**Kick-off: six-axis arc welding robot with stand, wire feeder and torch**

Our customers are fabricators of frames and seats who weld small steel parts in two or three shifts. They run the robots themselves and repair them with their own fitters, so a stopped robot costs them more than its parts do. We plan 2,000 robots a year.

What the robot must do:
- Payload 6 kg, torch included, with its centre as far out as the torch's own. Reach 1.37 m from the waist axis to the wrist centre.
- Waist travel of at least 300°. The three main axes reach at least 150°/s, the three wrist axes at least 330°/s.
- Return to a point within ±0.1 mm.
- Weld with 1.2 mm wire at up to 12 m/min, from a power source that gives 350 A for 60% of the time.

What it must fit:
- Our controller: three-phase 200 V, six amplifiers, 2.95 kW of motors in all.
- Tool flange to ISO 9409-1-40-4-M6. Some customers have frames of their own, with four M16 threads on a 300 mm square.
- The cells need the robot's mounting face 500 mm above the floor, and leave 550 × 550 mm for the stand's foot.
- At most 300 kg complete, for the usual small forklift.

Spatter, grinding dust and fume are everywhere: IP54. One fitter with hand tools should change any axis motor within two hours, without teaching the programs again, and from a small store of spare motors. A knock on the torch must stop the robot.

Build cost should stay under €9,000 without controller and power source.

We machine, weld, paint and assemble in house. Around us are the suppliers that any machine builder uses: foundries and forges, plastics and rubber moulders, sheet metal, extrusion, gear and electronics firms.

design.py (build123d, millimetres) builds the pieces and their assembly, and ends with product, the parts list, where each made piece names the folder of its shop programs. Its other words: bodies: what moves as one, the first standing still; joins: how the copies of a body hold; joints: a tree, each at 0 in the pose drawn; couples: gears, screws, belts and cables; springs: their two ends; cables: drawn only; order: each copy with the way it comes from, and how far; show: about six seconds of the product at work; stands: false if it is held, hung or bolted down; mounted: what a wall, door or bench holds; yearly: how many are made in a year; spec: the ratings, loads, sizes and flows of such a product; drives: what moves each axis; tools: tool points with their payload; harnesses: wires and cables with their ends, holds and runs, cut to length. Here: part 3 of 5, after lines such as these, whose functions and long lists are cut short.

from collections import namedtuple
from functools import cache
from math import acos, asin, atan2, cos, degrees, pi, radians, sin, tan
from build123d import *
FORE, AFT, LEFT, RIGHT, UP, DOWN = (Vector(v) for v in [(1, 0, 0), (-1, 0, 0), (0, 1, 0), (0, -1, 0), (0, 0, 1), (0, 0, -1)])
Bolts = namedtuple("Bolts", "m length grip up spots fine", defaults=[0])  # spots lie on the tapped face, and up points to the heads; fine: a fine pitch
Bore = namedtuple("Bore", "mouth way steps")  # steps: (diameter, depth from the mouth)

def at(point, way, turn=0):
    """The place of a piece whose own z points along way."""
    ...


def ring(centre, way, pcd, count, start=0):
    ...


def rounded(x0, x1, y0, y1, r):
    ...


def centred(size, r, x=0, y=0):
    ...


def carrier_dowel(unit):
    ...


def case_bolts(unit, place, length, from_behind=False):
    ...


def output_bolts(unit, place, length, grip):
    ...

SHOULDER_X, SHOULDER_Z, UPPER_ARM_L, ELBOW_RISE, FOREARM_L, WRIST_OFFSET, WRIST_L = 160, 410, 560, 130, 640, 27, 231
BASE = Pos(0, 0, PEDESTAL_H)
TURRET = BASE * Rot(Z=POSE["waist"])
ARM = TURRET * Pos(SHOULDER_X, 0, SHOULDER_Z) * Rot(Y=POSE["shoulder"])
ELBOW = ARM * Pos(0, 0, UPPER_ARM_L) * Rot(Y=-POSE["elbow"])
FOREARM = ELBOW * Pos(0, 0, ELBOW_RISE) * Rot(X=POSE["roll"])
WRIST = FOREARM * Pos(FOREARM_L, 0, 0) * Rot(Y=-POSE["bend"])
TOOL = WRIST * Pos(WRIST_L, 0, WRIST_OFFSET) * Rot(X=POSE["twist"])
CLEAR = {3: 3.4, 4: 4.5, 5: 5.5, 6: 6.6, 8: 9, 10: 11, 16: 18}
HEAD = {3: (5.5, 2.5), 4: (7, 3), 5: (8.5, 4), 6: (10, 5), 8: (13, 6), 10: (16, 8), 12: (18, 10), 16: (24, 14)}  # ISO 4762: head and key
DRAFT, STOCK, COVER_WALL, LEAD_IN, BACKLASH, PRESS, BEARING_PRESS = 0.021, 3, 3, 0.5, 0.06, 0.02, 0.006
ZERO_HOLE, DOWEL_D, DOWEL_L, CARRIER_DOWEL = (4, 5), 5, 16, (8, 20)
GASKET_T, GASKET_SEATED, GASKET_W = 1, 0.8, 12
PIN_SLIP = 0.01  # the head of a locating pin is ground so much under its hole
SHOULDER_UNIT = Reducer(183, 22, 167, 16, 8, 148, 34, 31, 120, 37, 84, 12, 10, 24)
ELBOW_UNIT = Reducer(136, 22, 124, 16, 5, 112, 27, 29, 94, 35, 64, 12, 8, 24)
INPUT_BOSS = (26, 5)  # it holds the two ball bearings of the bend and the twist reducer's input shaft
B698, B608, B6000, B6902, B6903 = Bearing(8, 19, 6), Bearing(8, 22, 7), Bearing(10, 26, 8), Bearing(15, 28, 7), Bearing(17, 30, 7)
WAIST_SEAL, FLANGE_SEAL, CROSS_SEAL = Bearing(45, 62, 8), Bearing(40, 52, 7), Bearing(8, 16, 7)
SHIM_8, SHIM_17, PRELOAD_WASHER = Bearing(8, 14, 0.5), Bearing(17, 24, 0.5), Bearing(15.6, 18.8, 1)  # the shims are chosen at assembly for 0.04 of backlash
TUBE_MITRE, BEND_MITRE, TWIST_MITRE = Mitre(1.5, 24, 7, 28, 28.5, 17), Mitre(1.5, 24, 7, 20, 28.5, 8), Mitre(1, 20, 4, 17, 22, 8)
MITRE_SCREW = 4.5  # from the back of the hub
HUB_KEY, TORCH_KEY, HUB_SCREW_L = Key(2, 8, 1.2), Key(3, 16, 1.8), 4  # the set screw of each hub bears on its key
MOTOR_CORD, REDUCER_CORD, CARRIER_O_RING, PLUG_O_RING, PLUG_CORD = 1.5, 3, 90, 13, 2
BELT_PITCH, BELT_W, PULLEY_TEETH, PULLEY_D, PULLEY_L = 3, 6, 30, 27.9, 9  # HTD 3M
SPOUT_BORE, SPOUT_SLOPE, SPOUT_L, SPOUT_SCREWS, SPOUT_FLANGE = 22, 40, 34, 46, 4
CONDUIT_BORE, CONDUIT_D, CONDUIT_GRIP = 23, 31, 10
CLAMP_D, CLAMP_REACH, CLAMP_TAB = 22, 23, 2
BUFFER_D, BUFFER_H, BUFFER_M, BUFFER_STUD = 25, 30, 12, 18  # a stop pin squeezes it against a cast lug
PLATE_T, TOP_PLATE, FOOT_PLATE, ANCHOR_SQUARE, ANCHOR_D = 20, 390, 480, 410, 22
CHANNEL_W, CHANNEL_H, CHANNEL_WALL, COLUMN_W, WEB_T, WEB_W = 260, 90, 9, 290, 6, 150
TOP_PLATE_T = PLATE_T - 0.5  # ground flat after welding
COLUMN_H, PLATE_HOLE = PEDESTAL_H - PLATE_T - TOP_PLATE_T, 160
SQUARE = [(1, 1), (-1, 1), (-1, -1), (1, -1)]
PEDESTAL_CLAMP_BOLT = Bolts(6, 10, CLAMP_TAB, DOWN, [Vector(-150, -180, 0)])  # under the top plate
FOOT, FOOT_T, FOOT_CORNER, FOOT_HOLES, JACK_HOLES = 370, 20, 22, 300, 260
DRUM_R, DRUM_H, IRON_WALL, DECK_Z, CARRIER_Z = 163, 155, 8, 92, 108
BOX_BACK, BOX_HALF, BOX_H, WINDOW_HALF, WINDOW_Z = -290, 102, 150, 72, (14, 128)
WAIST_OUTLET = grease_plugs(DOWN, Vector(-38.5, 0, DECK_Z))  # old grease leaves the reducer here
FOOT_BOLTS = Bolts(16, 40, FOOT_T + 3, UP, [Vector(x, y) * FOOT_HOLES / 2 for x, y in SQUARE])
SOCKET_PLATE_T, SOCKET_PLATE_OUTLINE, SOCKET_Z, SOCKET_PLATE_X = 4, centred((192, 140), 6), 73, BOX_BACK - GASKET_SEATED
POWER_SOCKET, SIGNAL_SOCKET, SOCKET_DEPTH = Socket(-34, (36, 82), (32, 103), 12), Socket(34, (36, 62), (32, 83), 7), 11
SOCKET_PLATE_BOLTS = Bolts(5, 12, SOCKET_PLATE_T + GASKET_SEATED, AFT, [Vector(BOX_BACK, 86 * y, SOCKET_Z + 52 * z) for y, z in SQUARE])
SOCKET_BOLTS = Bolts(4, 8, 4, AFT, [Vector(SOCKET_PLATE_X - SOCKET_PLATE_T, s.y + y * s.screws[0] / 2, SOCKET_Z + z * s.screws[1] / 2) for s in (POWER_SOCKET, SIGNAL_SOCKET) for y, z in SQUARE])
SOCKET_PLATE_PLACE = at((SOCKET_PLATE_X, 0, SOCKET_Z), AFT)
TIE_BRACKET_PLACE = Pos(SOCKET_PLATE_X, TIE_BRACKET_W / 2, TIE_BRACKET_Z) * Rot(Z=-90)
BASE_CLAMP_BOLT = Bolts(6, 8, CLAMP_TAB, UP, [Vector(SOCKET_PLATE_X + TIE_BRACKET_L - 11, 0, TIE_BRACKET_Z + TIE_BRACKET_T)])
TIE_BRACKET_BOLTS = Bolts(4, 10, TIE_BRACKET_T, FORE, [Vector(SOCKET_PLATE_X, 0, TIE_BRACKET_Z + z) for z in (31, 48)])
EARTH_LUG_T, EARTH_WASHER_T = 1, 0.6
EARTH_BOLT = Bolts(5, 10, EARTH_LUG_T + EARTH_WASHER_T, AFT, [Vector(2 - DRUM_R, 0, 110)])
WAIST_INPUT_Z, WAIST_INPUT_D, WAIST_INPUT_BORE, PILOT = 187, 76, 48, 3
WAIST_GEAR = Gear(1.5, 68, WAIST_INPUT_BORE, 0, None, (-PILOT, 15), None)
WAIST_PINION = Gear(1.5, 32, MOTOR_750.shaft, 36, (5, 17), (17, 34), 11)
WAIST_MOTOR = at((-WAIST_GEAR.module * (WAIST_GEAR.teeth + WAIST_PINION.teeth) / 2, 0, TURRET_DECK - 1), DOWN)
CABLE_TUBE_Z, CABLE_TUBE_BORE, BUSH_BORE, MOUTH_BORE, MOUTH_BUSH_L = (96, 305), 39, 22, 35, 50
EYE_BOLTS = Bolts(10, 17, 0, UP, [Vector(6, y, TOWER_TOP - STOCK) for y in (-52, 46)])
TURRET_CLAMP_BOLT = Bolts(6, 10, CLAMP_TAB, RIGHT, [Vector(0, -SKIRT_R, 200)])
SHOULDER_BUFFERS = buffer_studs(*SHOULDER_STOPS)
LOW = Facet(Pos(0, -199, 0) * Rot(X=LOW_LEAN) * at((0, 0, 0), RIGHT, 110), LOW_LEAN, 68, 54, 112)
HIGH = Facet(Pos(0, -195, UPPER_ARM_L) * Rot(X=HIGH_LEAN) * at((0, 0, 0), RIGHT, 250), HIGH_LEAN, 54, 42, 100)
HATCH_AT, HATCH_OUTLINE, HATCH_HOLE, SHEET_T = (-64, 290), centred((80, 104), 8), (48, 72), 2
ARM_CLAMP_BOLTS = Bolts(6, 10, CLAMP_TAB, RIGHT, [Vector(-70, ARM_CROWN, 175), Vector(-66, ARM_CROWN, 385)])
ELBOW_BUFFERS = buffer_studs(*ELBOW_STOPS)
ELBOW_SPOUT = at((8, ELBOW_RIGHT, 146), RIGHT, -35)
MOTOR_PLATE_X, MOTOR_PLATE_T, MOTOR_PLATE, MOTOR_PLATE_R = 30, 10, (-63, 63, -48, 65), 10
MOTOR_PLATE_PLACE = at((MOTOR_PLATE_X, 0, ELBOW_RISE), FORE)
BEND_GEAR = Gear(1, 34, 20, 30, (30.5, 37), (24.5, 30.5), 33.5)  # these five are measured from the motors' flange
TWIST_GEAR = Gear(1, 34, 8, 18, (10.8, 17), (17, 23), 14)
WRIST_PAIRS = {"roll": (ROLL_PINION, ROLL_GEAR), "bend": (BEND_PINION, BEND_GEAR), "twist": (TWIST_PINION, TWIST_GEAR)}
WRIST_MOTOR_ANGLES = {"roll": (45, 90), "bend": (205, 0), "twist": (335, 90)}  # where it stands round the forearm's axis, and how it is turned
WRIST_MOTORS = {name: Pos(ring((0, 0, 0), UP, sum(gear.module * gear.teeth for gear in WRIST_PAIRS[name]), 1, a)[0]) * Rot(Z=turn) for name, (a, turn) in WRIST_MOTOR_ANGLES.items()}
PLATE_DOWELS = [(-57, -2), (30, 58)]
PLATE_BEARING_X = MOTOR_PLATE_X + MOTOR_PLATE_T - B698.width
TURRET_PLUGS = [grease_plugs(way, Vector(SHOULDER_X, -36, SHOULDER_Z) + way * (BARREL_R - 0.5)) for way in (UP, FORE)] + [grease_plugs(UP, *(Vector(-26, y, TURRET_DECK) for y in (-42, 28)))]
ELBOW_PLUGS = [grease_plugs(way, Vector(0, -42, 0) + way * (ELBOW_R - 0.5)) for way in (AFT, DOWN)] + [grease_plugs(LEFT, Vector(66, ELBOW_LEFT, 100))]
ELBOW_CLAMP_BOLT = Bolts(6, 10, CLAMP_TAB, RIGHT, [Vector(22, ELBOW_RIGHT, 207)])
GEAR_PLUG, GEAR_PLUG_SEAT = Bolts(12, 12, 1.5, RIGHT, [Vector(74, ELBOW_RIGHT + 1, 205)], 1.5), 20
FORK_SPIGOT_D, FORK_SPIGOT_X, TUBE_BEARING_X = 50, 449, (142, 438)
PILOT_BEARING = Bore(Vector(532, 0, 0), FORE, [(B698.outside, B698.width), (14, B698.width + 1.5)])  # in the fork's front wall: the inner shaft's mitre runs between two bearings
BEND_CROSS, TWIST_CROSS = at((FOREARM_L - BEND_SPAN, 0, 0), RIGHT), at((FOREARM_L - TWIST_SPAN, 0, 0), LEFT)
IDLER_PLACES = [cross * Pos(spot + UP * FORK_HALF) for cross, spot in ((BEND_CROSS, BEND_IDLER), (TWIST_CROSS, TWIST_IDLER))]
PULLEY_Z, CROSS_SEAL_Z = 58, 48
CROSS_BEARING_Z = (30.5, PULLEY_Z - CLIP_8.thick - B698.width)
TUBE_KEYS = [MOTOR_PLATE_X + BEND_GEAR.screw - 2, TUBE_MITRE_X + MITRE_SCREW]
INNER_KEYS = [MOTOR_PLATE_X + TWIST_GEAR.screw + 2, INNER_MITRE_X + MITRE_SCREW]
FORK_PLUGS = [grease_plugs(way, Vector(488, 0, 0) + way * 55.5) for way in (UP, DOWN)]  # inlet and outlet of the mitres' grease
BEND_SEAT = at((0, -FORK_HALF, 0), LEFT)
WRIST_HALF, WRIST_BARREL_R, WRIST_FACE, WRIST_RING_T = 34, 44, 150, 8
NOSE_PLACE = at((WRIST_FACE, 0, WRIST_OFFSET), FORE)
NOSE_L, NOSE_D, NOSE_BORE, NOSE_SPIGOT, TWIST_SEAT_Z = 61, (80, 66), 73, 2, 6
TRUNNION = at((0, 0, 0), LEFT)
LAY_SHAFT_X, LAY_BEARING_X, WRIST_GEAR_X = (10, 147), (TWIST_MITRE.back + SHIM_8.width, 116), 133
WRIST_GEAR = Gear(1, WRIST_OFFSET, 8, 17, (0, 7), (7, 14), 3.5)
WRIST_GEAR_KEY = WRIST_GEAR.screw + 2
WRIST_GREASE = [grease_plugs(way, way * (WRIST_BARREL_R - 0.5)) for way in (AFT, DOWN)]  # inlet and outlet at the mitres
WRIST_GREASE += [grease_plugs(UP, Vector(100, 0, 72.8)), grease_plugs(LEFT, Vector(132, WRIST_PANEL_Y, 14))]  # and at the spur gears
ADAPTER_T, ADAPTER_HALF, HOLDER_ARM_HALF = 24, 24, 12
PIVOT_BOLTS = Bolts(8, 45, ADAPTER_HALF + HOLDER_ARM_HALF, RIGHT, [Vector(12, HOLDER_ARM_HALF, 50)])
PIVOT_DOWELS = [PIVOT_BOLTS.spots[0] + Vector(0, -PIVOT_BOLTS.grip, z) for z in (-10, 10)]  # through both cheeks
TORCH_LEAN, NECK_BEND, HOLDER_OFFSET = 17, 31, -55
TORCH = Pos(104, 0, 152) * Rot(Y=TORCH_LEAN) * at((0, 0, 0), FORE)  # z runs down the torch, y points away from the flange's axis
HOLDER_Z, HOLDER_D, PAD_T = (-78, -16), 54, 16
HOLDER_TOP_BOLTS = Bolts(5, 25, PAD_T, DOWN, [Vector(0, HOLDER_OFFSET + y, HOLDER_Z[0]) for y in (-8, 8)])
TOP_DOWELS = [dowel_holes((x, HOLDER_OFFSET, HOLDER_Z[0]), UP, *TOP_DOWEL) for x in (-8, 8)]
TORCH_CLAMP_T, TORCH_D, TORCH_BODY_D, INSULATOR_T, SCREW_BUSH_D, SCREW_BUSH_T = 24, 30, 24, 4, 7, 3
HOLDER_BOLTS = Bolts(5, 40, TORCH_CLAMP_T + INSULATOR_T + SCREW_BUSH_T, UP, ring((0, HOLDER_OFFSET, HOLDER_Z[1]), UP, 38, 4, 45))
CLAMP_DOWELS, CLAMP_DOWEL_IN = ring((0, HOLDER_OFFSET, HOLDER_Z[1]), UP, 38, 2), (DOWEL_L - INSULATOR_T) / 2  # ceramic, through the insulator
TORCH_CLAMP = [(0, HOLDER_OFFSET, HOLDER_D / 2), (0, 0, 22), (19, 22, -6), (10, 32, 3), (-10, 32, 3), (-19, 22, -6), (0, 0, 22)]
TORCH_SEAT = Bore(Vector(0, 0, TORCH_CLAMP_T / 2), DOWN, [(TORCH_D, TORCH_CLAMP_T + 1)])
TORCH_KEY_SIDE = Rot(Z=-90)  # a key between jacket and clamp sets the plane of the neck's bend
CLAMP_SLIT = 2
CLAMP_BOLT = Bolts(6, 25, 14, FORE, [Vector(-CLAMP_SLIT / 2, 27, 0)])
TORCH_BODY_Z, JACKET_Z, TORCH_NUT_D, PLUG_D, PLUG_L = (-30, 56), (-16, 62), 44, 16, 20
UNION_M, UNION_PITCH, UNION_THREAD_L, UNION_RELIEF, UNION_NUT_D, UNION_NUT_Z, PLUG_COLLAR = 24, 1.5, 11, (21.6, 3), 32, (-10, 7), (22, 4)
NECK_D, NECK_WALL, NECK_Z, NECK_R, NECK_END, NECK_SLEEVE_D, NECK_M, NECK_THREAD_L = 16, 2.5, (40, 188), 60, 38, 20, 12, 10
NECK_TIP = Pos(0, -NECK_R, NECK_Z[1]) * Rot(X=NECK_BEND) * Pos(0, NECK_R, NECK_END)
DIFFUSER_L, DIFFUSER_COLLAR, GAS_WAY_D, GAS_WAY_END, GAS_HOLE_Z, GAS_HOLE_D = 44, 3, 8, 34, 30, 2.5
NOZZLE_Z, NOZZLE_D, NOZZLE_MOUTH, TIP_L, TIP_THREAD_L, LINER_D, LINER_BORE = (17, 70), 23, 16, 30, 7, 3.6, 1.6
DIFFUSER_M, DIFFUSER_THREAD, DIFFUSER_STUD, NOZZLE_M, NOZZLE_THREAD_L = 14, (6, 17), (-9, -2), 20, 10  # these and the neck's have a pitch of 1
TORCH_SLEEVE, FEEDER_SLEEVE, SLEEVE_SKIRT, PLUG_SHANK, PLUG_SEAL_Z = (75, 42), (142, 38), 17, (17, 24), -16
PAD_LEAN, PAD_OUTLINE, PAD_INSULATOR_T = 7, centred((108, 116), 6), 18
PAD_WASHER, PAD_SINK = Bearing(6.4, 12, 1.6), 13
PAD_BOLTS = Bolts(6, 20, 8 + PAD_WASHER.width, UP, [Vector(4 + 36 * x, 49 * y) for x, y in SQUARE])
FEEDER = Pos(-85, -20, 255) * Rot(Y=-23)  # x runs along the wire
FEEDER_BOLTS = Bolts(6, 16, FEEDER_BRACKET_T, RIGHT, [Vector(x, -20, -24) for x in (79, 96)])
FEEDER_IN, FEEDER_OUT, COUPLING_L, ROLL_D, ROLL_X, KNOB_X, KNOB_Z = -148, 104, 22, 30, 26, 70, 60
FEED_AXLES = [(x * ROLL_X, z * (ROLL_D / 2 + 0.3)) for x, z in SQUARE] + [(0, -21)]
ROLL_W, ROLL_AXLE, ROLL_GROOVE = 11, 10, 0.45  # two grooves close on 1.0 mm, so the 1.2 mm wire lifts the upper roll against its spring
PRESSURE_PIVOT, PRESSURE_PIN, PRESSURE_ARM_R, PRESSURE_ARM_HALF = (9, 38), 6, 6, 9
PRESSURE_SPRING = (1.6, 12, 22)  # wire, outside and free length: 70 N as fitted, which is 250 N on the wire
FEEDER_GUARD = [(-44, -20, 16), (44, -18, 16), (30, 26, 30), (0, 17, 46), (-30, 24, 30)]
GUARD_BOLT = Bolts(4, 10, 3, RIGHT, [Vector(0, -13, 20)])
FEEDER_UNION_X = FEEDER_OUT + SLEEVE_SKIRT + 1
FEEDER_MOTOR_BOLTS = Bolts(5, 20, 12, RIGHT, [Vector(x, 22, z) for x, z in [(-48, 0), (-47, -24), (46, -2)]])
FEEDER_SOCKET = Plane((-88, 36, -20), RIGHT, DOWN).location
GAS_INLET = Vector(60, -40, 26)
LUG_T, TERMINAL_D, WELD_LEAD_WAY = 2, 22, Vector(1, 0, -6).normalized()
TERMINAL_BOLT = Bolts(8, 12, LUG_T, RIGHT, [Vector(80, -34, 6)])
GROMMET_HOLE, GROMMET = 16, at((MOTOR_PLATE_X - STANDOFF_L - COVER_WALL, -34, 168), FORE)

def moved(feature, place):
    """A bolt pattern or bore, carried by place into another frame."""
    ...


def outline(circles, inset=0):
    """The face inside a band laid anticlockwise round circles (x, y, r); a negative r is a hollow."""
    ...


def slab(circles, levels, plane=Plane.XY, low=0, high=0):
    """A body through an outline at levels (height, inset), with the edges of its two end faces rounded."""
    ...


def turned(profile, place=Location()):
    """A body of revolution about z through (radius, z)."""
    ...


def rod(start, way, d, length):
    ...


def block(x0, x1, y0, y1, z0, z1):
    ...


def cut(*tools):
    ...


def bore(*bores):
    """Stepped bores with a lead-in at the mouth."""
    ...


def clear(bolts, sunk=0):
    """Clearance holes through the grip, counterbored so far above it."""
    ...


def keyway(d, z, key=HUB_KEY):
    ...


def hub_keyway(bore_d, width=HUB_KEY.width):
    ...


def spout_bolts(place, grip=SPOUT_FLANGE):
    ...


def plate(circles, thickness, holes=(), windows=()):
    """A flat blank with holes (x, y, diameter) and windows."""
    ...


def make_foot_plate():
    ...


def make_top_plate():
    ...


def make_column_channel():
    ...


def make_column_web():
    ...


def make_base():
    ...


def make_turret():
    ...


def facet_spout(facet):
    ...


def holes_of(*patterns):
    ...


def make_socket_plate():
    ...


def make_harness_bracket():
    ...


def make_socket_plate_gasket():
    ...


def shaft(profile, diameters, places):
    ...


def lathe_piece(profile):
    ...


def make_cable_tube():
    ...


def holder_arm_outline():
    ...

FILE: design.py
def make_holder_arm():
    with BuildPart() as arm:
        add(slab(holder_arm_outline(), [(-HOLDER_ARM_HALF + 0.02, 0), (HOLDER_ARM_HALF - 0.02, 0)], Plane.XZ))
        clear(PIVOT_BOLTS)
        clear(moved(HOLDER_TOP_BOLTS, TORCH))
        cut(*[rod(p, LEFT, DOWEL_D, 2 * ADAPTER_HALF) for p in PIVOT_DOWELS])
        bore(*[moved(holes[1], TORCH) for holes in TOP_DOWELS])
    return arm.part


def make_holder_insulator():
    return plate([(0, HOLDER_OFFSET, HOLDER_D / 2)], INSULATOR_T, holes_of(HOLDER_BOLTS) + [(p.X, p.Y, CLEAR[DOWEL_D]) for p in CLAMP_DOWELS])


def clamp_dowel_holes():
    return [Bore(p + UP * INSULATOR_T, UP, [(DOWEL_D, CLAMP_DOWEL_IN)]) for p in CLAMP_DOWELS]


def make_torch_clamp():
    with BuildPart() as clamp:
        add(slab(TORCH_CLAMP, [(-TORCH_CLAMP_T / 2, 0), (TORCH_CLAMP_T / 2, 0)]))
        bore(TORCH_SEAT, *clamp_dowel_holes())
        cut(hub_keyway(TORCH_D, TORCH_KEY.width).moved(TORCH_KEY_SIDE))
        cut(block(-CLAMP_SLIT / 2, CLAMP_SLIT / 2, 0, 50, -20, 20), rod(CLAMP_BOLT.spots[0], AFT, CLAMP_BOLT.m, 20))
        cut(*[rod(p, UP, SCREW_BUSH_D, HOLDER_BOLTS.grip) for p in HOLDER_BOLTS.spots])
        clear(CLAMP_BOLT)
    return clamp.part


def union_profile(z):
    """The outside of a cable socket from its face at z: the union nut's thread and its relief."""
    crest, relief, end = UNION_M / 2, UNION_RELIEF[0] / 2, z + UNION_THREAD_L
    return [(crest - 1, z), (crest, z + 1), (crest, end), (relief, end), (relief, end + UNION_RELIEF[1])]


def torch_body_profile():
    (z0, z1), r, seat, way, socket = TORCH_BODY_Z, TORCH_BODY_D / 2, NECK_D / 2 + 0.05, GAS_WAY_D / 2, PLUG_D / 2
    inside = [(seat, z1), (seat, NECK_Z[0]), (way, NECK_Z[0]), (way, z0 + PLUG_L + 1), (socket, z0 + PLUG_L + 1), (socket, z0 + 2), (socket + 0.6, z0)]
    return [*union_profile(z0), (r, JACKET_Z[0]), (r, z1), *inside]


def make_torch_body():
    return lathe_piece(torch_body_profile())


def torch_jacket_profile():
    (z0, z1), r, nut, shoulder, inner = JACKET_Z, TORCH_D / 2 - 0.02, TORCH_NUT_D / 2, TORCH_CLAMP_T / 2, TORCH_BODY_D / 2 + 0.05
    outside = [(r - LEAD_IN, z0), (r, z0 + LEAD_IN), (r, shoulder), (nut - 5, shoulder), (nut, shoulder + 10), (nut, z1 - 14), (nut - 6, z1)]
    return [*outside, (inner, z1), (inner, z0)]


def make_torch_jacket():
    """It keeps the welding current off the clamp."""
    with BuildPart() as jacket:
        add(turned(torch_jacket_profile()))
        keyway(TORCH_D, 0, TORCH_KEY)
    return jacket.part


def neck_tube(d, bore_d, start, beyond):
    """A tube along the neck's bend, from a z of the torch to so far beyond the neck's end."""
    with BuildPart() as tube:
        with BuildLine() as path:
            Line((0, 0, start), (0, 0, NECK_Z[1]))
            arc = TangentArc((0, 0, NECK_Z[1]), (NECK_TIP * Pos(0, 0, -NECK_END)).position, tangent=UP)
            Line(arc @ 1, (NECK_TIP * Pos(0, 0, beyond)).position)
        with BuildSketch(Plane.XY.offset(start)):
            Circle(d / 2)
            Circle(bore_d / 2, mode=Mode.SUBTRACT)
        sweep(path=path.wire())
    return tube.part


def make_torch_neck():
    with BuildPart() as neck:
        add(neck_tube(NECK_D, NECK_D - 2 * NECK_WALL, NECK_Z[0], 0))
        cut(rod((0, 0, 0), DOWN, NECK_M, NECK_THREAD_L).moved(NECK_TIP))
    return neck.part


def diffuser_profile():
    r, collar, way, crest, (start, end) = NECK_M / 2, NECK_SLEEVE_D / 2, GAS_WAY_D / 2, DIFFUSER_M / 2, DIFFUSER_THREAD
    stud = [(r - 0.7, DIFFUSER_STUD[0]), (r, DIFFUSER_STUD[0] + 0.7), (r, DIFFUSER_STUD[1]), (r - 0.7, DIFFUSER_STUD[1]), (r - 0.7, 0)]
    screw = [(crest - 1, DIFFUSER_COLLAR), (crest - 1, start), (crest, start), (crest, end - 0.7), (crest - 0.7, end)]
    return [(way, DIFFUSER_STUD[0]), *stud, (collar, 0), (collar, DIFFUSER_COLLAR), *screw, (6, end), (6, DIFFUSER_L), (3, DIFFUSER_L), (3, GAS_WAY_END), (way, GAS_WAY_END)]


def make_gas_diffuser():
    with BuildPart() as diffuser:
        add(turned(diffuser_profile()))  # M12 x 1 in the neck, M14 x 1 for the nozzle's insulator, M6 for the contact tip
        cut(*[rod((0, 0, GAS_HOLE_Z), way, GAS_HOLE_D, 10) for way in (FORE, LEFT, AFT, RIGHT)])
    return diffuser.part


def nozzle_profile(screw_d=NOZZLE_M):
    (z0, z1), r, inner, mouth = NOZZLE_Z, NOZZLE_D / 2, (NOZZLE_M - 1) / 2, NOZZLE_MOUTH / 2
    inside = [(mouth, z1), (inner, z1 - 16), (inner, z0 + NOZZLE_THREAD_L), (screw_d / 2, z0 + NOZZLE_THREAD_L), (screw_d / 2, z0)]
    return [(r, z0), (r, z1 - 16), (mouth + 1.2, z1), *inside]


def make_gas_nozzle():
    return lathe_piece(nozzle_profile())


# ================================================================ bought parts
def hex_socket(z, across, depth):
    with BuildSketch(Plane.XY.offset(z), mode=Mode.PRIVATE) as key:
        RegularPolygon(across / 2, 6, major_radius=False)
    extrude(key.sketch, -depth, mode=Mode.SUBTRACT)


@cache
def make_screw(m, length):
    head, key = HEAD[m]
    with BuildPart() as screw:
        add(turned([(0, -length), (0.39 * m, -length), (m / 2, 0.12 * m - length), (m / 2, 0), (head / 2, 0), (head / 2, 0.9 * m), (head / 2 - 0.1 * m, m), (0, m)]))
        hex_socket(m, key, m / 2)
    return screw.part


@cache
def make_hexagon_bolt(m, length, across, head):
    with BuildPart() as bolt:
        with BuildSketch():
            RegularPolygon(across / 2, 6, major_radius=False)
        extrude(amount=head)
        add(turned([(0, -length), (0.39 * m, -length), (m / 2, 0.12 * m - length), (m / 2, 0), (0, 0)]))
    return bolt.part


@cache
def make_set_screw(m, length):
    with BuildPart() as screw:
        add(turned([(0, -length), (0.39 * m, -length), (m / 2, 0.12 * m - length), (m / 2, 0), (0, 0)]))
        hex_socket(0, m / 2, 0.39 * m)
    return screw.part


@cache
def make_ring(bore_d, outside, width):
    return lathe_piece([(bore_d / 2, 0), (outside / 2, 0), (outside / 2, width), (bore_d / 2, width)])


def race(bearing, play=0):
    """The inner ring's outside, with the groove that the row of balls runs in."""
    section, w = (bearing.outside - bearing.bore) / 2, bearing.width
    r = bearing.bore / 2 + 0.32 * section + play
    return [(r, 6 * play), (r, 0.3 * w), (r - section / 10, w / 2), (r, 0.7 * w), (r, w - 6 * play)]


@cache
def make_inner_ring(bearing):
    return lathe_piece([(bearing.bore / 2, 0), *race(bearing), (bearing.bore / 2, bearing.width)])


@cache
def make_outer_ring(bearing):
    section, r, w = (bearing.outside - bearing.bore) / 2, bearing.outside / 2, bearing.width
    land = r - 0.3 * section
    return lathe_piece([(land, 0.3), (land, 0), (r, 0), (r, w), (land, w), (land, w - 0.3), *race(bearing, 0.05)[::-1]])


@cache
def make_lip_seal(seal):
    r, outer, w = seal.bore / 2, seal.outside / 2, seal.width
    lip, case = r + min(2.5, 0.45 * (outer - r)), outer - min(1.5, 0.25 * (outer - r))
    return lathe_piece([(r + 1, 0), (outer, 0), (outer, w), (case, w), (case, 2), (lip, 2), (lip, w - 1), (r + 0.8, w - 1), (r, w - 2), (r, w - 3)])


@cache
def make_key(key):
    with BuildPart() as bar:
        with BuildSketch():
            SlotOverall(key.length, key.width)
        extrude(amount=key.width)
    return bar.part


def make_preload_washer():
    """Bowed spring washer, drawn 0.1 into the bearing and into its seat."""
    r, high, t = PRELOAD_WASHER.outside / 2, PRELOAD_WASHER.width + 0.1, 0.3
    with BuildPart() as washer:
        with BuildSketch(Plane.XZ):
            with BuildLine():
                faces = [ThreePointArc((-r - 0.1, z - 0.1), (0, high - t + z), (r + 0.1, z - 0.1)) for z in (0, t)]
                for end in (0, 1):
                    Line(faces[0] @ end, faces[1] @ end)
            make_face()
        extrude(amount=r + 1, both=True)
        add(make_ring(*PRELOAD_WASHER[:2], 3).moved(Pos(0, 0, -1)), mode=Mode.INTERSECT)
    return washer.part


@cache
def make_circlip(clip):
    with BuildPart() as spring:
        add(make_ring(*sorted(clip[:2]), clip.thick))
        cut(block(-20, 0, -clip.groove / 10, clip.groove / 10, -1, 2))
    return spring.part


@cache
def make_pin(d, length):
    return lathe_piece([(0, 0), (0.4 * d, 0), (d / 2, d / 10), (d / 2, length - d / 10), (0.4 * d, length), (0, length)])


@cache
def make_locating_pin(d, length, diamond=False):
    """Its shank is pressed in below z = 0. A diamond head bears on two lands only, and gives way along x."""
    shank, head, half, land = (d + PRESS) / 2, (d - PIN_SLIP) / 2, length / 2, d / 8
    with BuildPart() as pin:
        add(turned([(0, -half), (0.4 * d, -half), (shank, d / 10 - half), (shank, 0), (head, 0), (head, half - d / 10), (0.4 * d, half), (0, half)]))
        if diamond:
            waist = land + head * tan(radians(30))
            with BuildSketch():
                Circle(d)
                Polygon((waist, 0), (0, waist / tan(radians(30))), (-waist, 0), (0, -waist / tan(radians(30))), align=None, mode=Mode.SUBTRACT)
            extrude(amount=half, mode=Mode.SUBTRACT)
    return pin.part


@cache
def make_standoff(m, length, stud):
    with BuildPart() as post:
        with BuildSketch():
            RegularPolygon({3: 5.5, 5: 8}[m] / 2, 6, major_radius=False)
        extrude(amount=length)
        add(rod((0, 0, 0), DOWN, m, stud))
        cut(rod((0, 0, length), DOWN, m, min(length - 1, 10)))
    return post.part


@cache
def make_buffer():
    return lathe_piece([(0, -BUFFER_STUD), (BUFFER_M / 2, -BUFFER_STUD), (BUFFER_M / 2, 0), (BUFFER_D / 2, 0), (BUFFER_D / 2, BUFFER_H - 2), (BUFFER_D / 2 - 2, BUFFER_H), (0, BUFFER_H)])


@cache
def make_eye_bolt():  # DIN 580 M10
    with BuildPart() as eye:
        add(turned([(0, -EYE_BOLTS.length), (5, -EYE_BOLTS.length), (5, 0), (12.5, 0), (12.5, 4), (8, 8), (0, 8)]))
        with Locations((0, 0, 23)):
            Torus(17.5, 5, rotation=(90, 0, 0))
    return eye.part


@cache
def make_cable_clamp():
    """Rubber-lined P-clip: the screw is at the origin, and the cable runs along y."""
    with BuildPart() as clip:
        add(rod((CLAMP_REACH, -7.5, CLAMP_D / 2 + 3.2), LEFT, CLAMP_D + 6, 15))
        add(block(-8, CLAMP_REACH, -7.5, 7.5, 0, CLAMP_TAB))
        cut(rod((CLAMP_REACH, -8, CLAMP_D / 2 + 3.2), LEFT, CLAMP_D, 16), rod((0, 0, 0), UP, CLEAR[6], CLAMP_TAB))
    return clip.part


def spout_way(slope):
    return Vector(cos(radians(slope)), 0, sin(radians(slope)))


@cache
def make_conduit_fitting(slope, mouth=CONDUIT_D):
    way = spout_way(slope)
    with BuildPart() as fitting:
        add(turned([(0, -30), (17, -30), (17, SPOUT_L - 9), (19, SPOUT_L - 8), (19, SPOUT_L - 1), (18, SPOUT_L), (0, SPOUT_L)], at((0, 0, 0), way)))
        split(bisect_by=Plane.XY)
        add(rod((0, 0, 0), UP, SPOUT_SCREWS + 11, SPOUT_FLANGE))
        cut(rod(way * -40, way, SPOUT_BORE, 90), rod(way * SPOUT_L, -way, mouth, CONDUIT_GRIP))
        clear(spout_bolts(Location()))
    return fitting.part


@cache
def make_sealing_cap(bore_d, width):
    """Rubber-covered steel cup, 0.3 over its bore."""
    r = bore_d / 2 + 0.15
    return lathe_piece([(0, 0), (r, 0), (r, 1 - width), (r - 0.5, -width), (r - 2, -width), (r - 2, -2), (0, -2)])


def motor_sockets(motor):
    """The mouths of the power and the encoder socket."""
    return [Vector(s * (motor.square / 8 + 1.2), motor.square / 2 + 5, motor.mouth) for s in (1, -1)]


def socket_block(place, width, height=7.4):
    """A socket whose mouth looks along z."""
    add(block(-width / 2 - 0.7, width / 2 + 0.7, -12, 5, -14, 0).moved(place))
    cut(block(-width / 2, width / 2, -height / 2, height / 2, -7, 0).moved(place))


@cache
def make_motor_case(motor):
    s, body = motor.square, motor.length - motor.cap
    with BuildPart() as case:
        with BuildSketch():
            RectangleRounded(s, s, s / 7 if s > 40 else 3)
            with PolarLocations(motor.pcd / 2, 4, 45):
                Circle(CLEAR[motor.m] / 2, mode=Mode.SUBTRACT)
        extrude(amount=-motor.ear)
        with BuildSketch(Plane.XY.offset(-motor.ear)):  # stator and brake
            Rectangle(s, s)
            Rectangle(motor.pcd - HEAD[motor.m][0] - 1, motor.pcd - HEAD[motor.m][0] - 1, rotation=45, mode=Mode.INTERSECT)
        extrude(amount=motor.ear - body)
        add(turned([(0, -motor.length), (0.4 * s - 2, -motor.length), (0.4 * s, 2 - motor.length), (0.42 * s, -body), (0, -body)]))  # encoder
        add(turned([(0, 0), (motor.pilot / 2 - 0.01, 0), (motor.pilot / 2 - 0.01, PILOT - LEAD_IN), (motor.pilot / 2 - LEAD_IN, PILOT), (0, PILOT)]))
        for p, mouth in zip(motor_sockets(motor), [(10.4, 7.4), (11.4, 6.9)]):  # Micro-Fit 2x3 and Nano-Fit 2x4
            socket_block(Plane(p, LEFT.cross(motor.out), motor.out).location, *mouth)
        cut(rod((0, 0, PILOT), DOWN, motor.shaft + 0.1, body))
    return case.part


@cache
def make_motor_shaft(motor):
    with BuildPart() as rotor:
        r = motor.shaft / 2 - 0.005
        add(turned([(0, PILOT - motor.length + motor.cap + 0.1), (r, PILOT - motor.length + motor.cap + 0.1), (r, motor.reach - LEAD_IN), (r - LEAD_IN, motor.reach), (0, motor.reach)]))
        add(block(0, r + 0.4 * motor.key, 0.02 - motor.key / 2, motor.key / 2 - 0.02, 0.4 * motor.reach, motor.reach - 2))  # its key
        if motor.key > 3:
            cut(rod((0, 0, motor.reach), DOWN, 6, 16))
    return rotor.part


def case_o_ring(unit):
    return unit.body - 5, REDUCER_CORD


def seal_ring_z(unit):
    return -unit.back / 2


def make_reducer_case(unit):
    r, flange = unit.body / 2 - 0.01, unit.flange / 2
    with BuildPart() as case:
        add(turned([(unit.centre / 2, -unit.back), (r - LEAD_IN, -unit.back), (r, LEAD_IN - unit.back), (r, 0), (flange, 0), (flange, unit.thick), (r, unit.thick), (r, unit.nose - LEAD_IN), (r - LEAD_IN, unit.nose),
                    (unit.output / 2 + 0.1, unit.nose), (unit.output / 2 + 0.1, 2), (unit.centre / 2, 2)]))
        clear(case_bolts(unit, Location(), 0))
        if unit.m > 3:
            cut(make_ring(unit.body - 4.6, unit.body + 1, 4).moved(Pos(0, 0, seal_ring_z(unit) - 2)))
        else:
            add(make_ring(unit.centre, *INPUT_BOSS).moved(Pos(0, 0, -unit.back - INPUT_BOSS[1])))
    return case.part


@cache
def make_o_ring(bore_d, cord):
    with BuildPart() as seal:
        Torus((bore_d + cord) / 2, cord / 2)
    return seal.part


def make_reducer_output(unit, o_ring=0):
    r = unit.output / 2 - 0.01
    with BuildPart() as carrier:
        add(turned([(unit.centre / 2, 2.1), (r, 2.1), (r, unit.face - LEAD_IN), (r - LEAD_IN, unit.face), *([(unit.centre / 2, unit.face)] if unit.centre > 20 else [(0, unit.face), (0, 16), (unit.centre / 2, 16)])]))
        cut(*[rod(p, DOWN, unit.out_m, 2.4 * unit.out_m) for p in output_bolts(unit, Location(), 0, 0).spots])
        if o_ring:
            cut(make_ring(o_ring - 2, o_ring + 2 * REDUCER_CORD, 2.4).moved(Pos(0, 0, unit.face - 2.4)))
            cut(rod((WAIST_OUTLET.spots[0].X, 0, 0), UP, 7, unit.face))  # way of the grease
        if unit in (SHOULDER_UNIT, ELBOW_UNIT):
            bore(carrier_dowel(unit)[1])
    return carrier.part


def make_hollow_input(unit, end, d, bore_d, bolts):
    with BuildPart() as sleeve:
        add(turned([(bore_d / 2, end), (d / 2 - 0.01, end), (d / 2 - 0.01, -unit.back - 0.2), (unit.centre / 2 - 0.1, -unit.back - 0.2), (unit.centre / 2 - 0.1, unit.face - 1), (bore_d / 2, unit.face - 1)]))
        cut(*[rod(p + UP * end, UP, bolts.m, bolts.length - bolts.grip + 1) for p in bolts.spots])
    return sleeve.part


def input_screw(motor, length):
    return Bolts(6, length, length - 12, UP, [Vector(0, 0, motor.reach)])


def make_input_gear(motor, start, length):
    """The reducer's input gear, measured from the motor's flange: a keyed hub, and a stem whose teeth lie in the reducer."""
    end, r = motor.reach + input_screw(motor, length).grip, motor.shaft / 2
    with BuildPart() as gear:
        add(turned([(r, start), (r + 7, start), (r + 7, motor.reach + 2), (11.9, motor.reach + 2), (11.9, end), (3.3, end), (3.3, motor.reach), (r, motor.reach)]))
        cut(block(0, r + 2.8, -motor.key / 2, motor.key / 2, 0, motor.reach))
    return gear.part


def make_wave_generator(reach, shoulder, key):
    """With its input shaft: the end, the hub's shoulder and the key lie so far behind the reducer's flange."""
    return shaft([(0, -reach), (3.5, -reach), (4, LEAD_IN - reach), (4, -shoulder), (6.9, -shoulder), (6.9, 15.9), (0, 15.9)], [8], [-key])


@cache
def make_mitre_gear(mitre):
    """The apex of its pitch cone is the origin, and its hub points along z."""
    m, r, lean = mitre.module, mitre.module * mitre.teeth / 2, cos(pi / 4)
    small = 1 - mitre.face * lean / r
    corner = lambda height, half, f: Vector(r + height * m * lean, half * m, r - height * m * lean) * f
    form = [(-1.4, 0.92), (-0.5, 0.86), (0, 0.73), (0.5, 0.54), (1, 0.3)]
    section = lambda f: Wire.make_polygon([corner(h, w, f) for h, w in form] + [corner(h, -w, f) for h, w in form[::-1]])
    root, heel = corner(-1.25, 0, 1), corner(-2.2, 0, 1)
    with BuildPart() as gear:
        add(turned([(mitre.bore / 2, root.Z * small - 0.1), (root.X * small - 0.1, root.Z * small - 0.1), (root.X + 0.1, root.Z + 0.1), (min(heel.X, mitre.hub_d / 2), heel.Z + 0.2), (mitre.hub_d / 2, heel.Z + 1), (mitre.hub_d / 2, mitre.back), (mitre.bore / 2, mitre.back)]))
        tooth = Solid.make_loft([section(small), section(1)], ruled=True)
        add([tooth.rotate(Axis.Z, 360 * k / mitre.teeth) for k in range(mitre.teeth)])
        cut(rod((0, 0, mitre.back - MITRE_SCREW), FORE, 4, mitre.hub_d), hub_keyway(mitre.bore))
    return gear.part


@cache
def make_pulley():
    r, low, high = PULLEY_D / 2, 1, PULLEY_L - 1
    with BuildPart() as pulley:
        add(turned([(4, 0), (r + 2.5, 0), (r + 2.5, low), (r, low), (r, high), (r + 2.5, high), (r + 2.5, PULLEY_L), (4, PULLEY_L)]))
        cut(*[rod(p, UP, 1.8, high - low) for p in ring((0, 0, low), UP, PULLEY_D - 0.7, PULLEY_TEETH)])
        cut(rod((0, 0, PULLEY_L / 2), FORE, 4, PULLEY_D), hub_keyway(8))
    return pulley.part


def make_belt(span, idler, teeth):
    thick = 1.2
    back = [(0, 0, PULLEY_D / 2 + thick), (span, 0, PULLEY_D / 2 + thick), (idler.X, idler.Y, -B6902.outside / 2)]
    roots = outline(back, thick + 0.2).outer_wire().positions([k / teeth for k in range(teeth)])
    with BuildPart() as belt:
        with BuildSketch():
            add(outline(back))
            add(outline(back, thick), mode=Mode.SUBTRACT)
            with Locations(*[p for p in roots if 12 < p.X < span - 12]):  # teeth on the free runs only
                Circle(0.9)
        extrude(amount=BELT_W)
    return belt.part


def make_safety_holder():
    """Sprung collision holder with its switch."""
    (top, bottom), r = HOLDER_Z, HOLDER_D / 2
    with BuildPart() as holder:
        add(turned([(0, top), (14, top), (14, top + 22), (r, top + 22), (r, top + 29), (r - 3, top + 30), (r - 3, bottom - 11), (r, bottom - 10), (r, bottom), (0, bottom)], Pos(0, HOLDER_OFFSET)))
        cut(*[rod(p, -b.up, b.m, 10) for b in (HOLDER_TOP_BOLTS, HOLDER_BOLTS) for p in b.spots])
        cut(*[rod(p, DOWN, DOWEL_D, CLAMP_DOWEL_IN) for p in CLAMP_DOWELS])
        bore(*[holes[0] for holes in TOP_DOWELS])
    return holder.part


def make_holder_boot():
    top = HOLDER_Z[0]
    with BuildPart() as boot:
        add(turned([(14, top + 2), (16, top + 2), (20, top + 7), (17, top + 10), (24, top + 15), (22, top + 18), (26, top + 22), (14, top + 22)], Pos(0, HOLDER_OFFSET)))
    return boot.part


@cache
def make_screw_bush():
    r, end = SCREW_BUSH_D / 2 - 0.05, 1 - SCREW_BUSH_T - TORCH_CLAMP_T
    return lathe_piece([(2.6, end), (r, end), (r, -SCREW_BUSH_T), (6, -SCREW_BUSH_T), (6, 0), (2.6, 0)])


def make_contact_tip():
    return lathe_piece([(0.65, -TIP_THREAD_L), (3, -TIP_THREAD_L), (3, 0), (4.5, 0), (4.5, TIP_L - 12), (2.2, TIP_L), (0.65, TIP_L)])


def make_nozzle_insulator():
    """Its skirt covers the diffuser's collar and the end of the neck's sleeve."""
    r, shoulder, end, skirt = NOZZLE_D / 2, NOZZLE_Z[0], NOZZLE_Z[0] + NOZZLE_THREAD_L, NECK_SLEEVE_D / 2 + 0.1
    outside = [(skirt, DIFFUSER_COLLAR), (skirt, -4), (r - 0.5, -4), (r, -3), (r, shoulder), (NOZZLE_M / 2, shoulder), (NOZZLE_M / 2, end)]
    return lathe_piece([(DIFFUSER_M / 2, DIFFUSER_COLLAR), *outside, (DIFFUSER_M / 2, end)])


def make_neck_sleeve():
    """It keeps the live neck off the work; its collar fills the jacket's mouth."""
    with BuildPart() as sleeve:
        add(neck_tube(NECK_SLEEVE_D, NECK_D, JACKET_Z[1], 0))
        add(make_ring(NECK_D, TORCH_BODY_D, JACKET_Z[1] - TORCH_BODY_Z[1]).moved(Pos(0, 0, TORCH_BODY_Z[1])))
    return sleeve.part


def make_neck_liner():
    """It leads the wire to the contact tip. The cable's plug traps its flat head, and the gas flows past on both sides."""
    start = TORCH_BODY_Z[0] + PLUG_L
    with BuildPart() as liner:
        add(neck_tube(LINER_D, LINER_BORE, start + 1, DIFFUSER_L - TIP_THREAD_L))
        with BuildSketch(Plane.XY.offset(start)):
            SlotOverall(PLUG_D - 0.2, LINER_D + 0.4)
            Circle(LINER_BORE / 2, mode=Mode.SUBTRACT)
        extrude(amount=1)
    return liner.part


@cache
def make_cable_plug():
    r, way, floor, collar, shank = PLUG_D / 2 - 0.02, GAS_WAY_D / 2, PLUG_O_RING / 2, PLUG_COLLAR[0] / 2, PLUG_SHANK[0] / 2
    seal_groove = [(r, PLUG_SEAL_Z - 1.4), (floor, PLUG_SEAL_Z - 1.4), (floor, PLUG_SEAL_Z + 1.4), (r, PLUG_SEAL_Z + 1.4)]
    return lathe_piece([(way, -PLUG_L), (r, -PLUG_L), *seal_groove, (r, 0), (collar, 0), (collar, PLUG_COLLAR[1]), (shank, PLUG_COLLAR[1]), (shank, PLUG_SHANK[1]), (way, PLUG_SHANK[1])])


@cache
def make_union_nut():
    (z0, z1), r, crest, lip = UNION_NUT_Z, UNION_NUT_D / 2, UNION_M / 2, PLUG_SHANK[0] / 2 + 0.2
    with BuildPart() as nut:
        add(turned([(crest, z0), (r, z0), (r, z1), (lip, z1), (lip, PLUG_COLLAR[1]), (crest, PLUG_COLLAR[1])]))
        with BuildSketch(Plane.XY.offset(z0)):
            RegularPolygon(15, 6, major_radius=False)
        extrude(amount=z1 - z0, mode=Mode.INTERSECT)
    return nut.part


def make_cable_sleeve(length, d):
    """It is slid over the tightened nut."""
    r, nut, floor, shank = d / 2, UNION_NUT_D / 2 + 0.1, UNION_NUT_Z[1], PLUG_SHANK[0] / 2
    inside = [(GAS_WAY_D / 2, length), (GAS_WAY_D / 2, PLUG_SHANK[1]), (shank, PLUG_SHANK[1]), (shank, floor), (nut, floor), (nut, -SLEEVE_SKIRT)]
    bands = [corner for z in (10, 0.55 * length - 6) for corner in ((r, z), (r + 0.8, z), (r + 0.8, z + 4), (r, z + 4))]
    return lathe_piece([(r - 1, -SLEEVE_SKIRT), (r, 3 - SLEEVE_SKIRT), *bands, (r, 0.55 * length), (r - 3, 0.6 * length), (15, length), *inside])


def headed_pin(d, half, place):
    """An axle that stands on the feeder's back wall, between a collar and a head."""
    r, end = d / 2, half + 0.1
    return turned([(0, -11), (r + 2, -11), (r + 2, -end), (r, -end), (r, end), (r + 2, end), (r + 2, end + 2.5), (0, end + 2.5)], place)


def gas_valve(play=0):
    return block(*[c + s * (11 + play) for c in GAS_INLET + LEFT * 19 for s in (-1, 1)])


def make_feeder_frame():
    with BuildPart() as frame:
        add(slab(FEEDER_GUARD, [(-22, 0), (13, 1)], Plane.XZ, high=1.5))
        cut(slab(FEEDER_GUARD, [(-10, 3), (14, 4)], Plane.XZ), block(-80, 80, -10, 10, 30, 49))
        add(slab([(-70, -32, 8), (58, -26, 8), (62, 36, 8), (-66, 36, 8)], [(-21, 0), (-11, 0)], Plane.XZ))
        add(slab(rounded(-80, -62, -36, 22, 4), [(-20, 0), (13, 0)], Plane.XZ))  # inlet
        add(turned([(0, 0), (17, 0), (17, 42), (12, 46), (11, 68), (0, 68)], at((-80, 0, 0), AFT)))
        add(slab(rounded(62, FEEDER_OUT, -33, 22, 4), [(-20, 0), (20, 0)], Plane.XZ))  # outlet and power block
        add(rod(TERMINAL_BOLT.spots[0], LEFT, TERMINAL_D, 15))
        add(turned([(0, 0), *union_profile(0), (15, UNION_THREAD_L + UNION_RELIEF[1]), (15, 20), (0, 20)], at((FEEDER_UNION_X, 0, 0), AFT)))
        add([rod(GAS_INLET, LEFT, 12, 14), gas_valve()])
        add([block(-5, 5, -8, 11, -7, 30), rod(GUARD_BOLT.spots[0], LEFT, 9, 6)])  # centre guide, with the guard's post
        for s in (1, -1):
            add(headed_pin(PRESSURE_PIN, PRESSURE_ARM_HALF, at((s * PRESSURE_PIVOT[0], 0, PRESSURE_PIVOT[1]), RIGHT)))
            add(headed_pin(ROLL_AXLE, ROLL_W / 2, at((s * ROLL_X, 0, FEED_AXLES[3][1]), RIGHT)))
            add(rod((s * KNOB_X, 0, 20), UP, 8, KNOB_Z - 8))
        cut(rod((FEED_AXLES[4][0], 9, FEED_AXLES[4][1]), LEFT, 10.1, 14), rod((FEEDER_IN, 0, 0), FORE, 3, 300), rod((FEEDER_IN, 0, 0), FORE, 12, 12))
        bore(Bore(Vector(FEEDER_UNION_X, 0, 0), AFT, [(PLUG_D, PLUG_L + 1)]))
        cut(*[rod(p, LEFT, b.m, 14) for b in (FEEDER_BOLTS, TERMINAL_BOLT, GUARD_BOLT) for p in b.spots])
        clear(FEEDER_MOTOR_BOLTS, 2)
    return frame.part


@cache
def make_pressure_arm():
    """A clevis round an upper roll, hinged at one end; the spring stands on the other."""
    (x, z), r, half, axle = PRESSURE_PIVOT, PRESSURE_ARM_R, PRESSURE_ARM_HALF, Vector(ROLL_X, 0, FEED_AXLES[0][1])
    with BuildPart() as arm:
        add(slab([(x, z, r), (axle.X, axle.Z, 7), (44, z - r - 5, -5), (KNOB_X + 6, z - r + 3, 3), (KNOB_X + 6, z + r - 3, 3)], [(-half, 0), (half, 0)], Plane.XZ))
        cut(make_ring(ROLL_AXLE, ROLL_D + 2, ROLL_W + 0.2).moved(at(axle + LEFT * (ROLL_W / 2 + 0.1), RIGHT)))
        cut(rod((x, -half, z), LEFT, PRESSURE_PIN + 0.1, 2 * half), rod((KNOB_X, 0, z - r), UP, 9, 2 * r))
    return arm.part


@cache
def make_pressure_spring():
    wire, outside, _ = PRESSURE_SPRING
    rise = KNOB_Z - PRESSURE_PIVOT[1] - PRESSURE_ARM_R - wire
    with BuildPart() as spring:
        with BuildLine():
            coil = Helix(rise / 5, rise, (outside - wire) / 2, (0, 0, wire / 2))
        with BuildSketch(Plane(coil @ 0, z_dir=coil % 0)):
            Circle(wire / 2)
        sweep(path=coil, is_frenet=True)
    return spring.part


def make_feeder_guard():
    with BuildPart() as guard:
        add(slab(FEEDER_GUARD, [(11, 4.3), (13, 4.3)], Plane.XZ))  # its lip enters the frame
        cut(slab(FEEDER_GUARD, [(11, 6), (13, 6)], Plane.XZ))
        add(slab(FEEDER_GUARD, [(13, 1), (13 + GUARD_BOLT.grip, 1)], Plane.XZ, high=1.5))
        cut(gas_valve(0.5))
        clear(GUARD_BOLT)
    return guard.part


def make_terminal_boot():
    """It grips the terminal's boss, and covers screw and lug; the lead leaves along x."""
    r, lead = TERMINAL_D / 2, Vector(0, 0, 8)
    with BuildPart() as boot:
        add(turned([(0, -6), (r + 1.5, -6), (r + 1.5, 17), (r - 1.5, 20), (0, 20)]))
        add(rod(lead, FORE, 21, 18))
        cut(rod((0, 0, -6), UP, TERMINAL_D - 1.2, 6), rod((0, 0, 0), UP, TERMINAL_D, 17), rod(lead, FORE, 17.5, 18))
    return boot.part


def make_feeder_motor():
    with BuildPart() as motor:
        add(slab([(-45, -12, 37), (26, -4, 28), (0, 14, 26)], [(-52, 2), (-22, 0)], Plane.XZ, low=5))
        add(turned([(0, 50), (33, 50), (33, 122), (29, 124), (29, 146), (26, 149), (0, 149)], at((-45, 0, -12), LEFT)))
        socket_block(FEEDER_SOCKET, 13.4)
        cut(*[rod(p, LEFT, FEEDER_MOTOR_BOLTS.m, 10) for p in FEEDER_MOTOR_BOLTS.spots], rod((FEED_AXLES[4][0], 20, FEED_AXLES[4][1]), LEFT, 10.1, 22))
    return motor.part


def make_feeder_pinion():
    return lathe_piece([(0, -41.9), (5, -41.9), (5, -9.8), (11, -9.8), (11, -3), (6, -3), (6, 2), (0, 2)])


def make_conduit_coupling():
    return lathe_piece([(1.5, -10), (6, -10), (6, 0), (9, 0), (9, 4), (12, 4), (12, COUPLING_L - 4), (8, COUPLING_L), (1.5, COUPLING_L)])


@cache
def make_feed_roll():
    r, hole, half = ROLL_D / 2, ROLL_AXLE / 2 + 0.05, ROLL_W / 2
    return lathe_piece([(hole, -half), (r, -half), (r, -ROLL_GROOVE), (r - ROLL_GROOVE, 0), (r, ROLL_GROOVE), (r, half), (hole, half)])


@cache
def make_pressure_knob():
    return lathe_piece([(0, 14), (4, 14), (4, 0), (7, 0), (11, 4), (11, 19), (8, 22), (0, 22)])

def make_grommet():
    r, t = GROMMET_HOLE / 2, COVER_WALL
    return lathe_piece([(r - 3.7, -2), (r + 3, -2), (r + 3, 0), (r, 0), (r, t), (r + 1, t), (r + 1, t + 2), (r - 3.7, t + 2)])


@cache
def make_blanking_plug():
    """It covers an earthed screw head beside the feeder's live bracket."""
    r, high = PAD_SINK / 2 + 0.04, PAD_INSULATOR_T - PAD_BOLTS.grip - PAD_BOLTS.m
    return lathe_piece([(0, 0), (r - 0.4, 0), (r, 0.5), (r, high), (0, high)])


def make_filler_plug():  # DIN 908
    with BuildPart() as plug:
        add(turned([(0, -GEAR_PLUG.length), (GEAR_PLUG.m / 2, -GEAR_PLUG.length), (GEAR_PLUG.m / 2, 0), (8.5, 0), (8.5, 2.5), (8, 3), (0, 3)]))
        hex_socket(3, 6, 7)
    return plug.part


def make_cable_bush():
    r, inner = CABLE_TUBE_BORE / 2, BUSH_BORE / 2
    return lathe_piece([(inner, -14), (r - 0.5, -14), (r + 0.3, -12), (r + 0.3, 0), (r + 3, 0), (r + 3, 3), (inner, 3)])


def make_mouth_bush():
    """It lines the cable tube where the twisting cables lean on it."""
    r, inner, end = CABLE_TUBE_BORE / 2 + 0.05, MOUTH_BORE / 2, 2 - MOUTH_BUSH_L
    return lathe_piece([(inner, end), (r - 0.5, end), (r, end + 1.2), (r, 0), (23.5, 0), (23.5, 2), (inner + 1, 2), (inner, 1)])


def make_base_socket(size):
    """Bulkhead housing of a rectangular heavy-duty connector, with its insert."""
    across, along = size.screws
    with BuildPart() as socket:
        add(plate(centred((44, along + 10), 4), SOCKET_BOLTS.grip, [(x * across / 2, y * along / 2, CLEAR[4]) for x, y in SQUARE]))
        add(slab(centred((43, along - 10), 4), [(1, 0), (28, 0)]))
        add(slab(centred(size.window, 4), [(-SOCKET_DEPTH, 1), (1, 1)]))
        add([rod((-26, y, 16), FORE, 6, 52) for y in (-18, 18)])  # pegs of the locking levers
        cut(slab(centred((35, along - 25), 2), [(14, 0), (29, 0)]))
    return socket.part


# ================================================================ places of the drives and small parts
def meshed(place, teeth, mate, mate_teeth):
    """The place, turned about its z so that its teeth stand in the gaps of the gear at mate."""
    seen, back = (mate.inverse() * place).position, (place.inverse() * mate).position
    sense = round(Plane(place).z_dir.dot(Plane(mate).z_dir))
    turn = degrees(atan2(back.Y, back.X)) - (180 - sense * mate_teeth * degrees(atan2(seen.Y, seen.X))) / teeth
    return place * Rot(Z=turn % (360 / teeth))


def screws(frame, *patterns):
    return [frame * at(p + bolts.up * bolts.grip, bolts.up) * make_screw(bolts.m, bolts.length) for bolts in patterns for p in bolts.spots]


def seats(frame, *patterns):
    return [frame * at(p + bolts.up * bolts.grip, bolts.up) for bolts in patterns for p in bolts.spots]


def over_key(z, d=8):
    """The place of a hub's set screw."""
    return at((d / 2 - HUB_KEY.sunk + HUB_KEY.width + HUB_SCREW_L, 0, z), FORE)


def dowel(frame, hole):
    """The pin that fills a dowel hole and its mate."""
    d, depth = hole.steps[0]
    return frame * at(hole.mouth - hole.way * depth, hole.way) * make_pin(d, 2 * depth)


def diamond_pin(frame, middle, way, mate, d=DOWEL_D, length=DOWEL_L):
    """Its head points along way, and it gives way toward the pilot or the round pin at mate."""
    return frame * Plane(middle, mate - middle, way).location * make_locating_pin(d, length, True)


PLATE_PINS, CLAMP_PINS = [Vector(x, y, MOTOR_PLATE_T) for x, y in PLATE_DOWELS], [p + UP * INSULATOR_T / 2 for p in CLAMP_DOWELS]
ALONG = at((0, 0, 0), FORE)  # a piece whose z runs along a link's x
TOP_PLATE_AT = BASE * Pos(0, 0, -TOP_PLATE_T)
PLATE = ELBOW * MOTOR_PLATE_PLACE
GEAR_STACK = FOREARM * at((MOTOR_PLATE_X, 0, 0), FORE)
WAIST_GEAR_AT = TURRET * Pos(0, 0, WAIST_INPUT_Z)
WAIST_ROTOR = meshed(TURRET * WAIST_MOTOR, WAIST_PINION.teeth, WAIST_GEAR_AT, WAIST_GEAR.teeth)
ROTORS = {name: meshed(PLATE * Pos(WRIST_MOTORS[name].position) * Rot(Z=WRIST_MOTOR_ANGLES[name][0] - 90), pinion.teeth, GEAR_STACK, gear.teeth) for name, (pinion, gear) in WRIST_PAIRS.items()}
CROSSES = [FOREARM * BEND_CROSS * Rot(Z=180 / BEND_MITRE.teeth), FOREARM * TWIST_CROSS * Rot(Z=180 / TWIST_MITRE.teeth), WRIST * TRUNNION * Rot(Z=8.5 * 360 / TWIST_MITRE.teeth)]
LAY_SHAFT_AT = WRIST * at((0, 0, 0), FORE, 90)
TUBE_MITRE_AT = FOREARM * at(BEND_CROSS.position, AFT)
TWIST_MITRES = [FOREARM * at(TWIST_CROSS.position, AFT), CROSSES[1], CROSSES[2], LAY_SHAFT_AT]
MITRES = [(place, TWIST_MITRE) for place in TWIST_MITRES] + [(CROSSES[0], BEND_MITRE), (TUBE_MITRE_AT, TUBE_MITRE)]
BEND_UNIT_AT, TWIST_UNIT_AT = FOREARM * Pos(FOREARM_L, 0, 0) * BEND_SEAT, WRIST * NOSE_PLACE * Pos(0, 0, TWIST_SEAT_Z)
PULLEYS = [place * Pos(0, 0, PULLEY_Z) for place in [*CROSSES, FOREARM * at((FOREARM_L, 0, 0), RIGHT, 180)]]
BELT_Z = PULLEY_Z + (PULLEY_L - BELT_W) / 2
LAY_GEAR_AT = LAY_SHAFT_AT * Pos(0, 0, WRIST_GEAR_X)
WRIST_GEARS = [LAY_GEAR_AT, meshed(LAY_GEAR_AT * Pos(WRIST_OFFSET, 0), WRIST_GEAR.teeth, LAY_GEAR_AT, WRIST_GEAR.teeth)]
TWIST_STUB = WRIST_FACE + TWIST_SEAT_Z - WRIST_GEAR_X
KEYED_GEARS = [(GEAR_STACK, BEND_GEAR, TUBE_KEYS[0] - MOTOR_PLATE_X), (GEAR_STACK, TWIST_GEAR, INNER_KEYS[0] - MOTOR_PLATE_X)] + [(place, WRIST_GEAR, WRIST_GEAR_KEY) for place in WRIST_GEARS]
SMALL_BEARINGS = [place * Pos(0, 0, z) for place in CROSSES for z in CROSS_BEARING_Z] + [FOREARM * ALONG * Pos(0, 0, x) for x in (PLATE_BEARING_X, PILOT_BEARING.mouth.X)]
TUBE_BEARINGS = [FOREARM * ALONG * Pos(0, 0, x) for x in TUBE_BEARING_X]
ON_GASKET = Pos(0, 0, GASKET_SEATED)
SPOUTS = [ARM * facet.place * facet_spout(facet) * ON_GASKET * Pos(0, 0, SHEET_T) for facet in (LOW, HIGH)] + [ELBOW * ELBOW_SPOUT]
CLAMPS = [BASE * at(BASE_CLAMP_BOLT.spots[0], UP, 90), *[ARM * at(p, RIGHT, a) for p, a in zip(ARM_CLAMP_BOLTS.spots, (188, 170))], ELBOW * at(ELBOW_CLAMP_BOLT.spots[0], RIGHT, 45),
          TURRET * at(TURRET_CLAMP_BOLT.spots[0], RIGHT, 30), TOP_PLATE_AT * at(PEDESTAL_CLAMP_BOLT.spots[0], DOWN, 180)]
ROLLS = [ELBOW * FEEDER * at((x, 0, z), RIGHT) for x, z in FEED_AXLES]
PRESSURE_ARMS = [ELBOW * FEEDER * Rot(Z=a) for a in (0, 180)]
SPRING_SEATS = [place * Pos(KNOB_X, 0, PRESSURE_PIVOT[1] + PRESSURE_ARM_R) for place in PRESSURE_ARMS]
IDLERS = [FOREARM * place for place in IDLER_PLACES]
PLUGS = [TOOL * TORCH * at((0, 0, TORCH_BODY_Z[0]), DOWN), ELBOW * FEEDER * at((FEEDER_UNION_X, 0, 0), FORE)]
UNDER_FLANGE = Pos(0, 0, 0.4 * MOTOR_CORD)
GREASE_PLUGS = seats(TURRET, *TURRET_PLUGS) + seats(ELBOW, *ELBOW_PLUGS) + seats(FOREARM, *FORK_PLUGS) + seats(WRIST, *WRIST_GREASE) + seats(BASE, WAIST_OUTLET)

if __name__ == "__main__":
    assembly = Compound(children=[
        make_foot_plate(),  # Foot plate-1
        *[Rot(Z=a) * Pos(0, -COLUMN_W / 2, PLATE_T) * make_column_channel() for a in (0, 180)],  # Column channel
        *[Rot(Z=a) * at((CHANNEL_W / 2 - CHANNEL_WALL, 0, PLATE_T + COLUMN_H / 2), AFT) * make_column_web() for a in (0, 180)],  # Column web
        TOP_PLATE_AT * make_top_plate(),  # Top plate-1
        BASE * make_base(),  # Base-1
        *[BASE * Pos(p + UP * FOOT_T) * make_ring(17, 30, 3) for p in FOOT_BOLTS.spots],  # Foot washer
        *screws(BASE, FOOT_BOLTS),  # Foot bolt
        BASE * SOCKET_PLATE_PLACE * make_socket_plate(),  # Socket plate-1
        BASE * at((BOX_BACK, 0, SOCKET_Z), AFT) * make_socket_plate_gasket(),  # Socket plate gasket-1
        *screws(BASE, SOCKET_PLATE_BOLTS),  # Socket plate screw
        BASE * SOCKET_PLATE_PLACE * Pos(POWER_SOCKET.y, 0, SOCKET_PLATE_T) * make_base_socket(POWER_SOCKET),  # Power socket-1
        BASE * SOCKET_PLATE_PLACE * Pos(SIGNAL_SOCKET.y, 0, SOCKET_PLATE_T) * make_base_socket(SIGNAL_SOCKET),  # Base socket-1
        *screws(BASE, SOCKET_BOLTS),  # Socket screw
        BASE * TIE_BRACKET_PLACE * make_harness_bracket(),  # Harness bracket-1
        *screws(BASE, TIE_BRACKET_BOLTS),  # Harness bracket screw
        *[place * make_cable_clamp() for place in CLAMPS],  # Cable clamp
        *screws(BASE, BASE_CLAMP_BOLT),  # Base clamp screw
        *screws(TOP_PLATE_AT, PEDESTAL_CLAMP_BOLT),  # Pedestal clamp screw
        *screws(TURRET, TURRET_CLAMP_BOLT),  # Turret clamp screw
        *screws(BASE, EARTH_BOLT),  # Earth screw
        BASE * at(EARTH_BOLT.spots[0] + AFT * EARTH_LUG_T, AFT) * make_ring(5.3, 10, EARTH_WASHER_T),  # Earth lock washer-1
        *[place * make_buffer() for place in seats(TURRET, SHOULDER_BUFFERS) + seats(ELBOW, ELBOW_BUFFERS)],  # Stop buffer
        BASE * Pos(0, 0, CARRIER_Z - WAIST_SEAL.width) * make_lip_seal(WAIST_SEAL),  # Waist seal-1

        TURRET * make_turret(),  # Turret-1
        TURRET * make_cable_tube(),  # Cable tube-1
        TURRET * Pos(0, 0, CABLE_TUBE_Z[1]) * make_cable_bush(),  # Cable bush-1
        TURRET * at((0, 0, CABLE_TUBE_Z[0]), DOWN) * make_mouth_bush(),  # Mouth bush-1
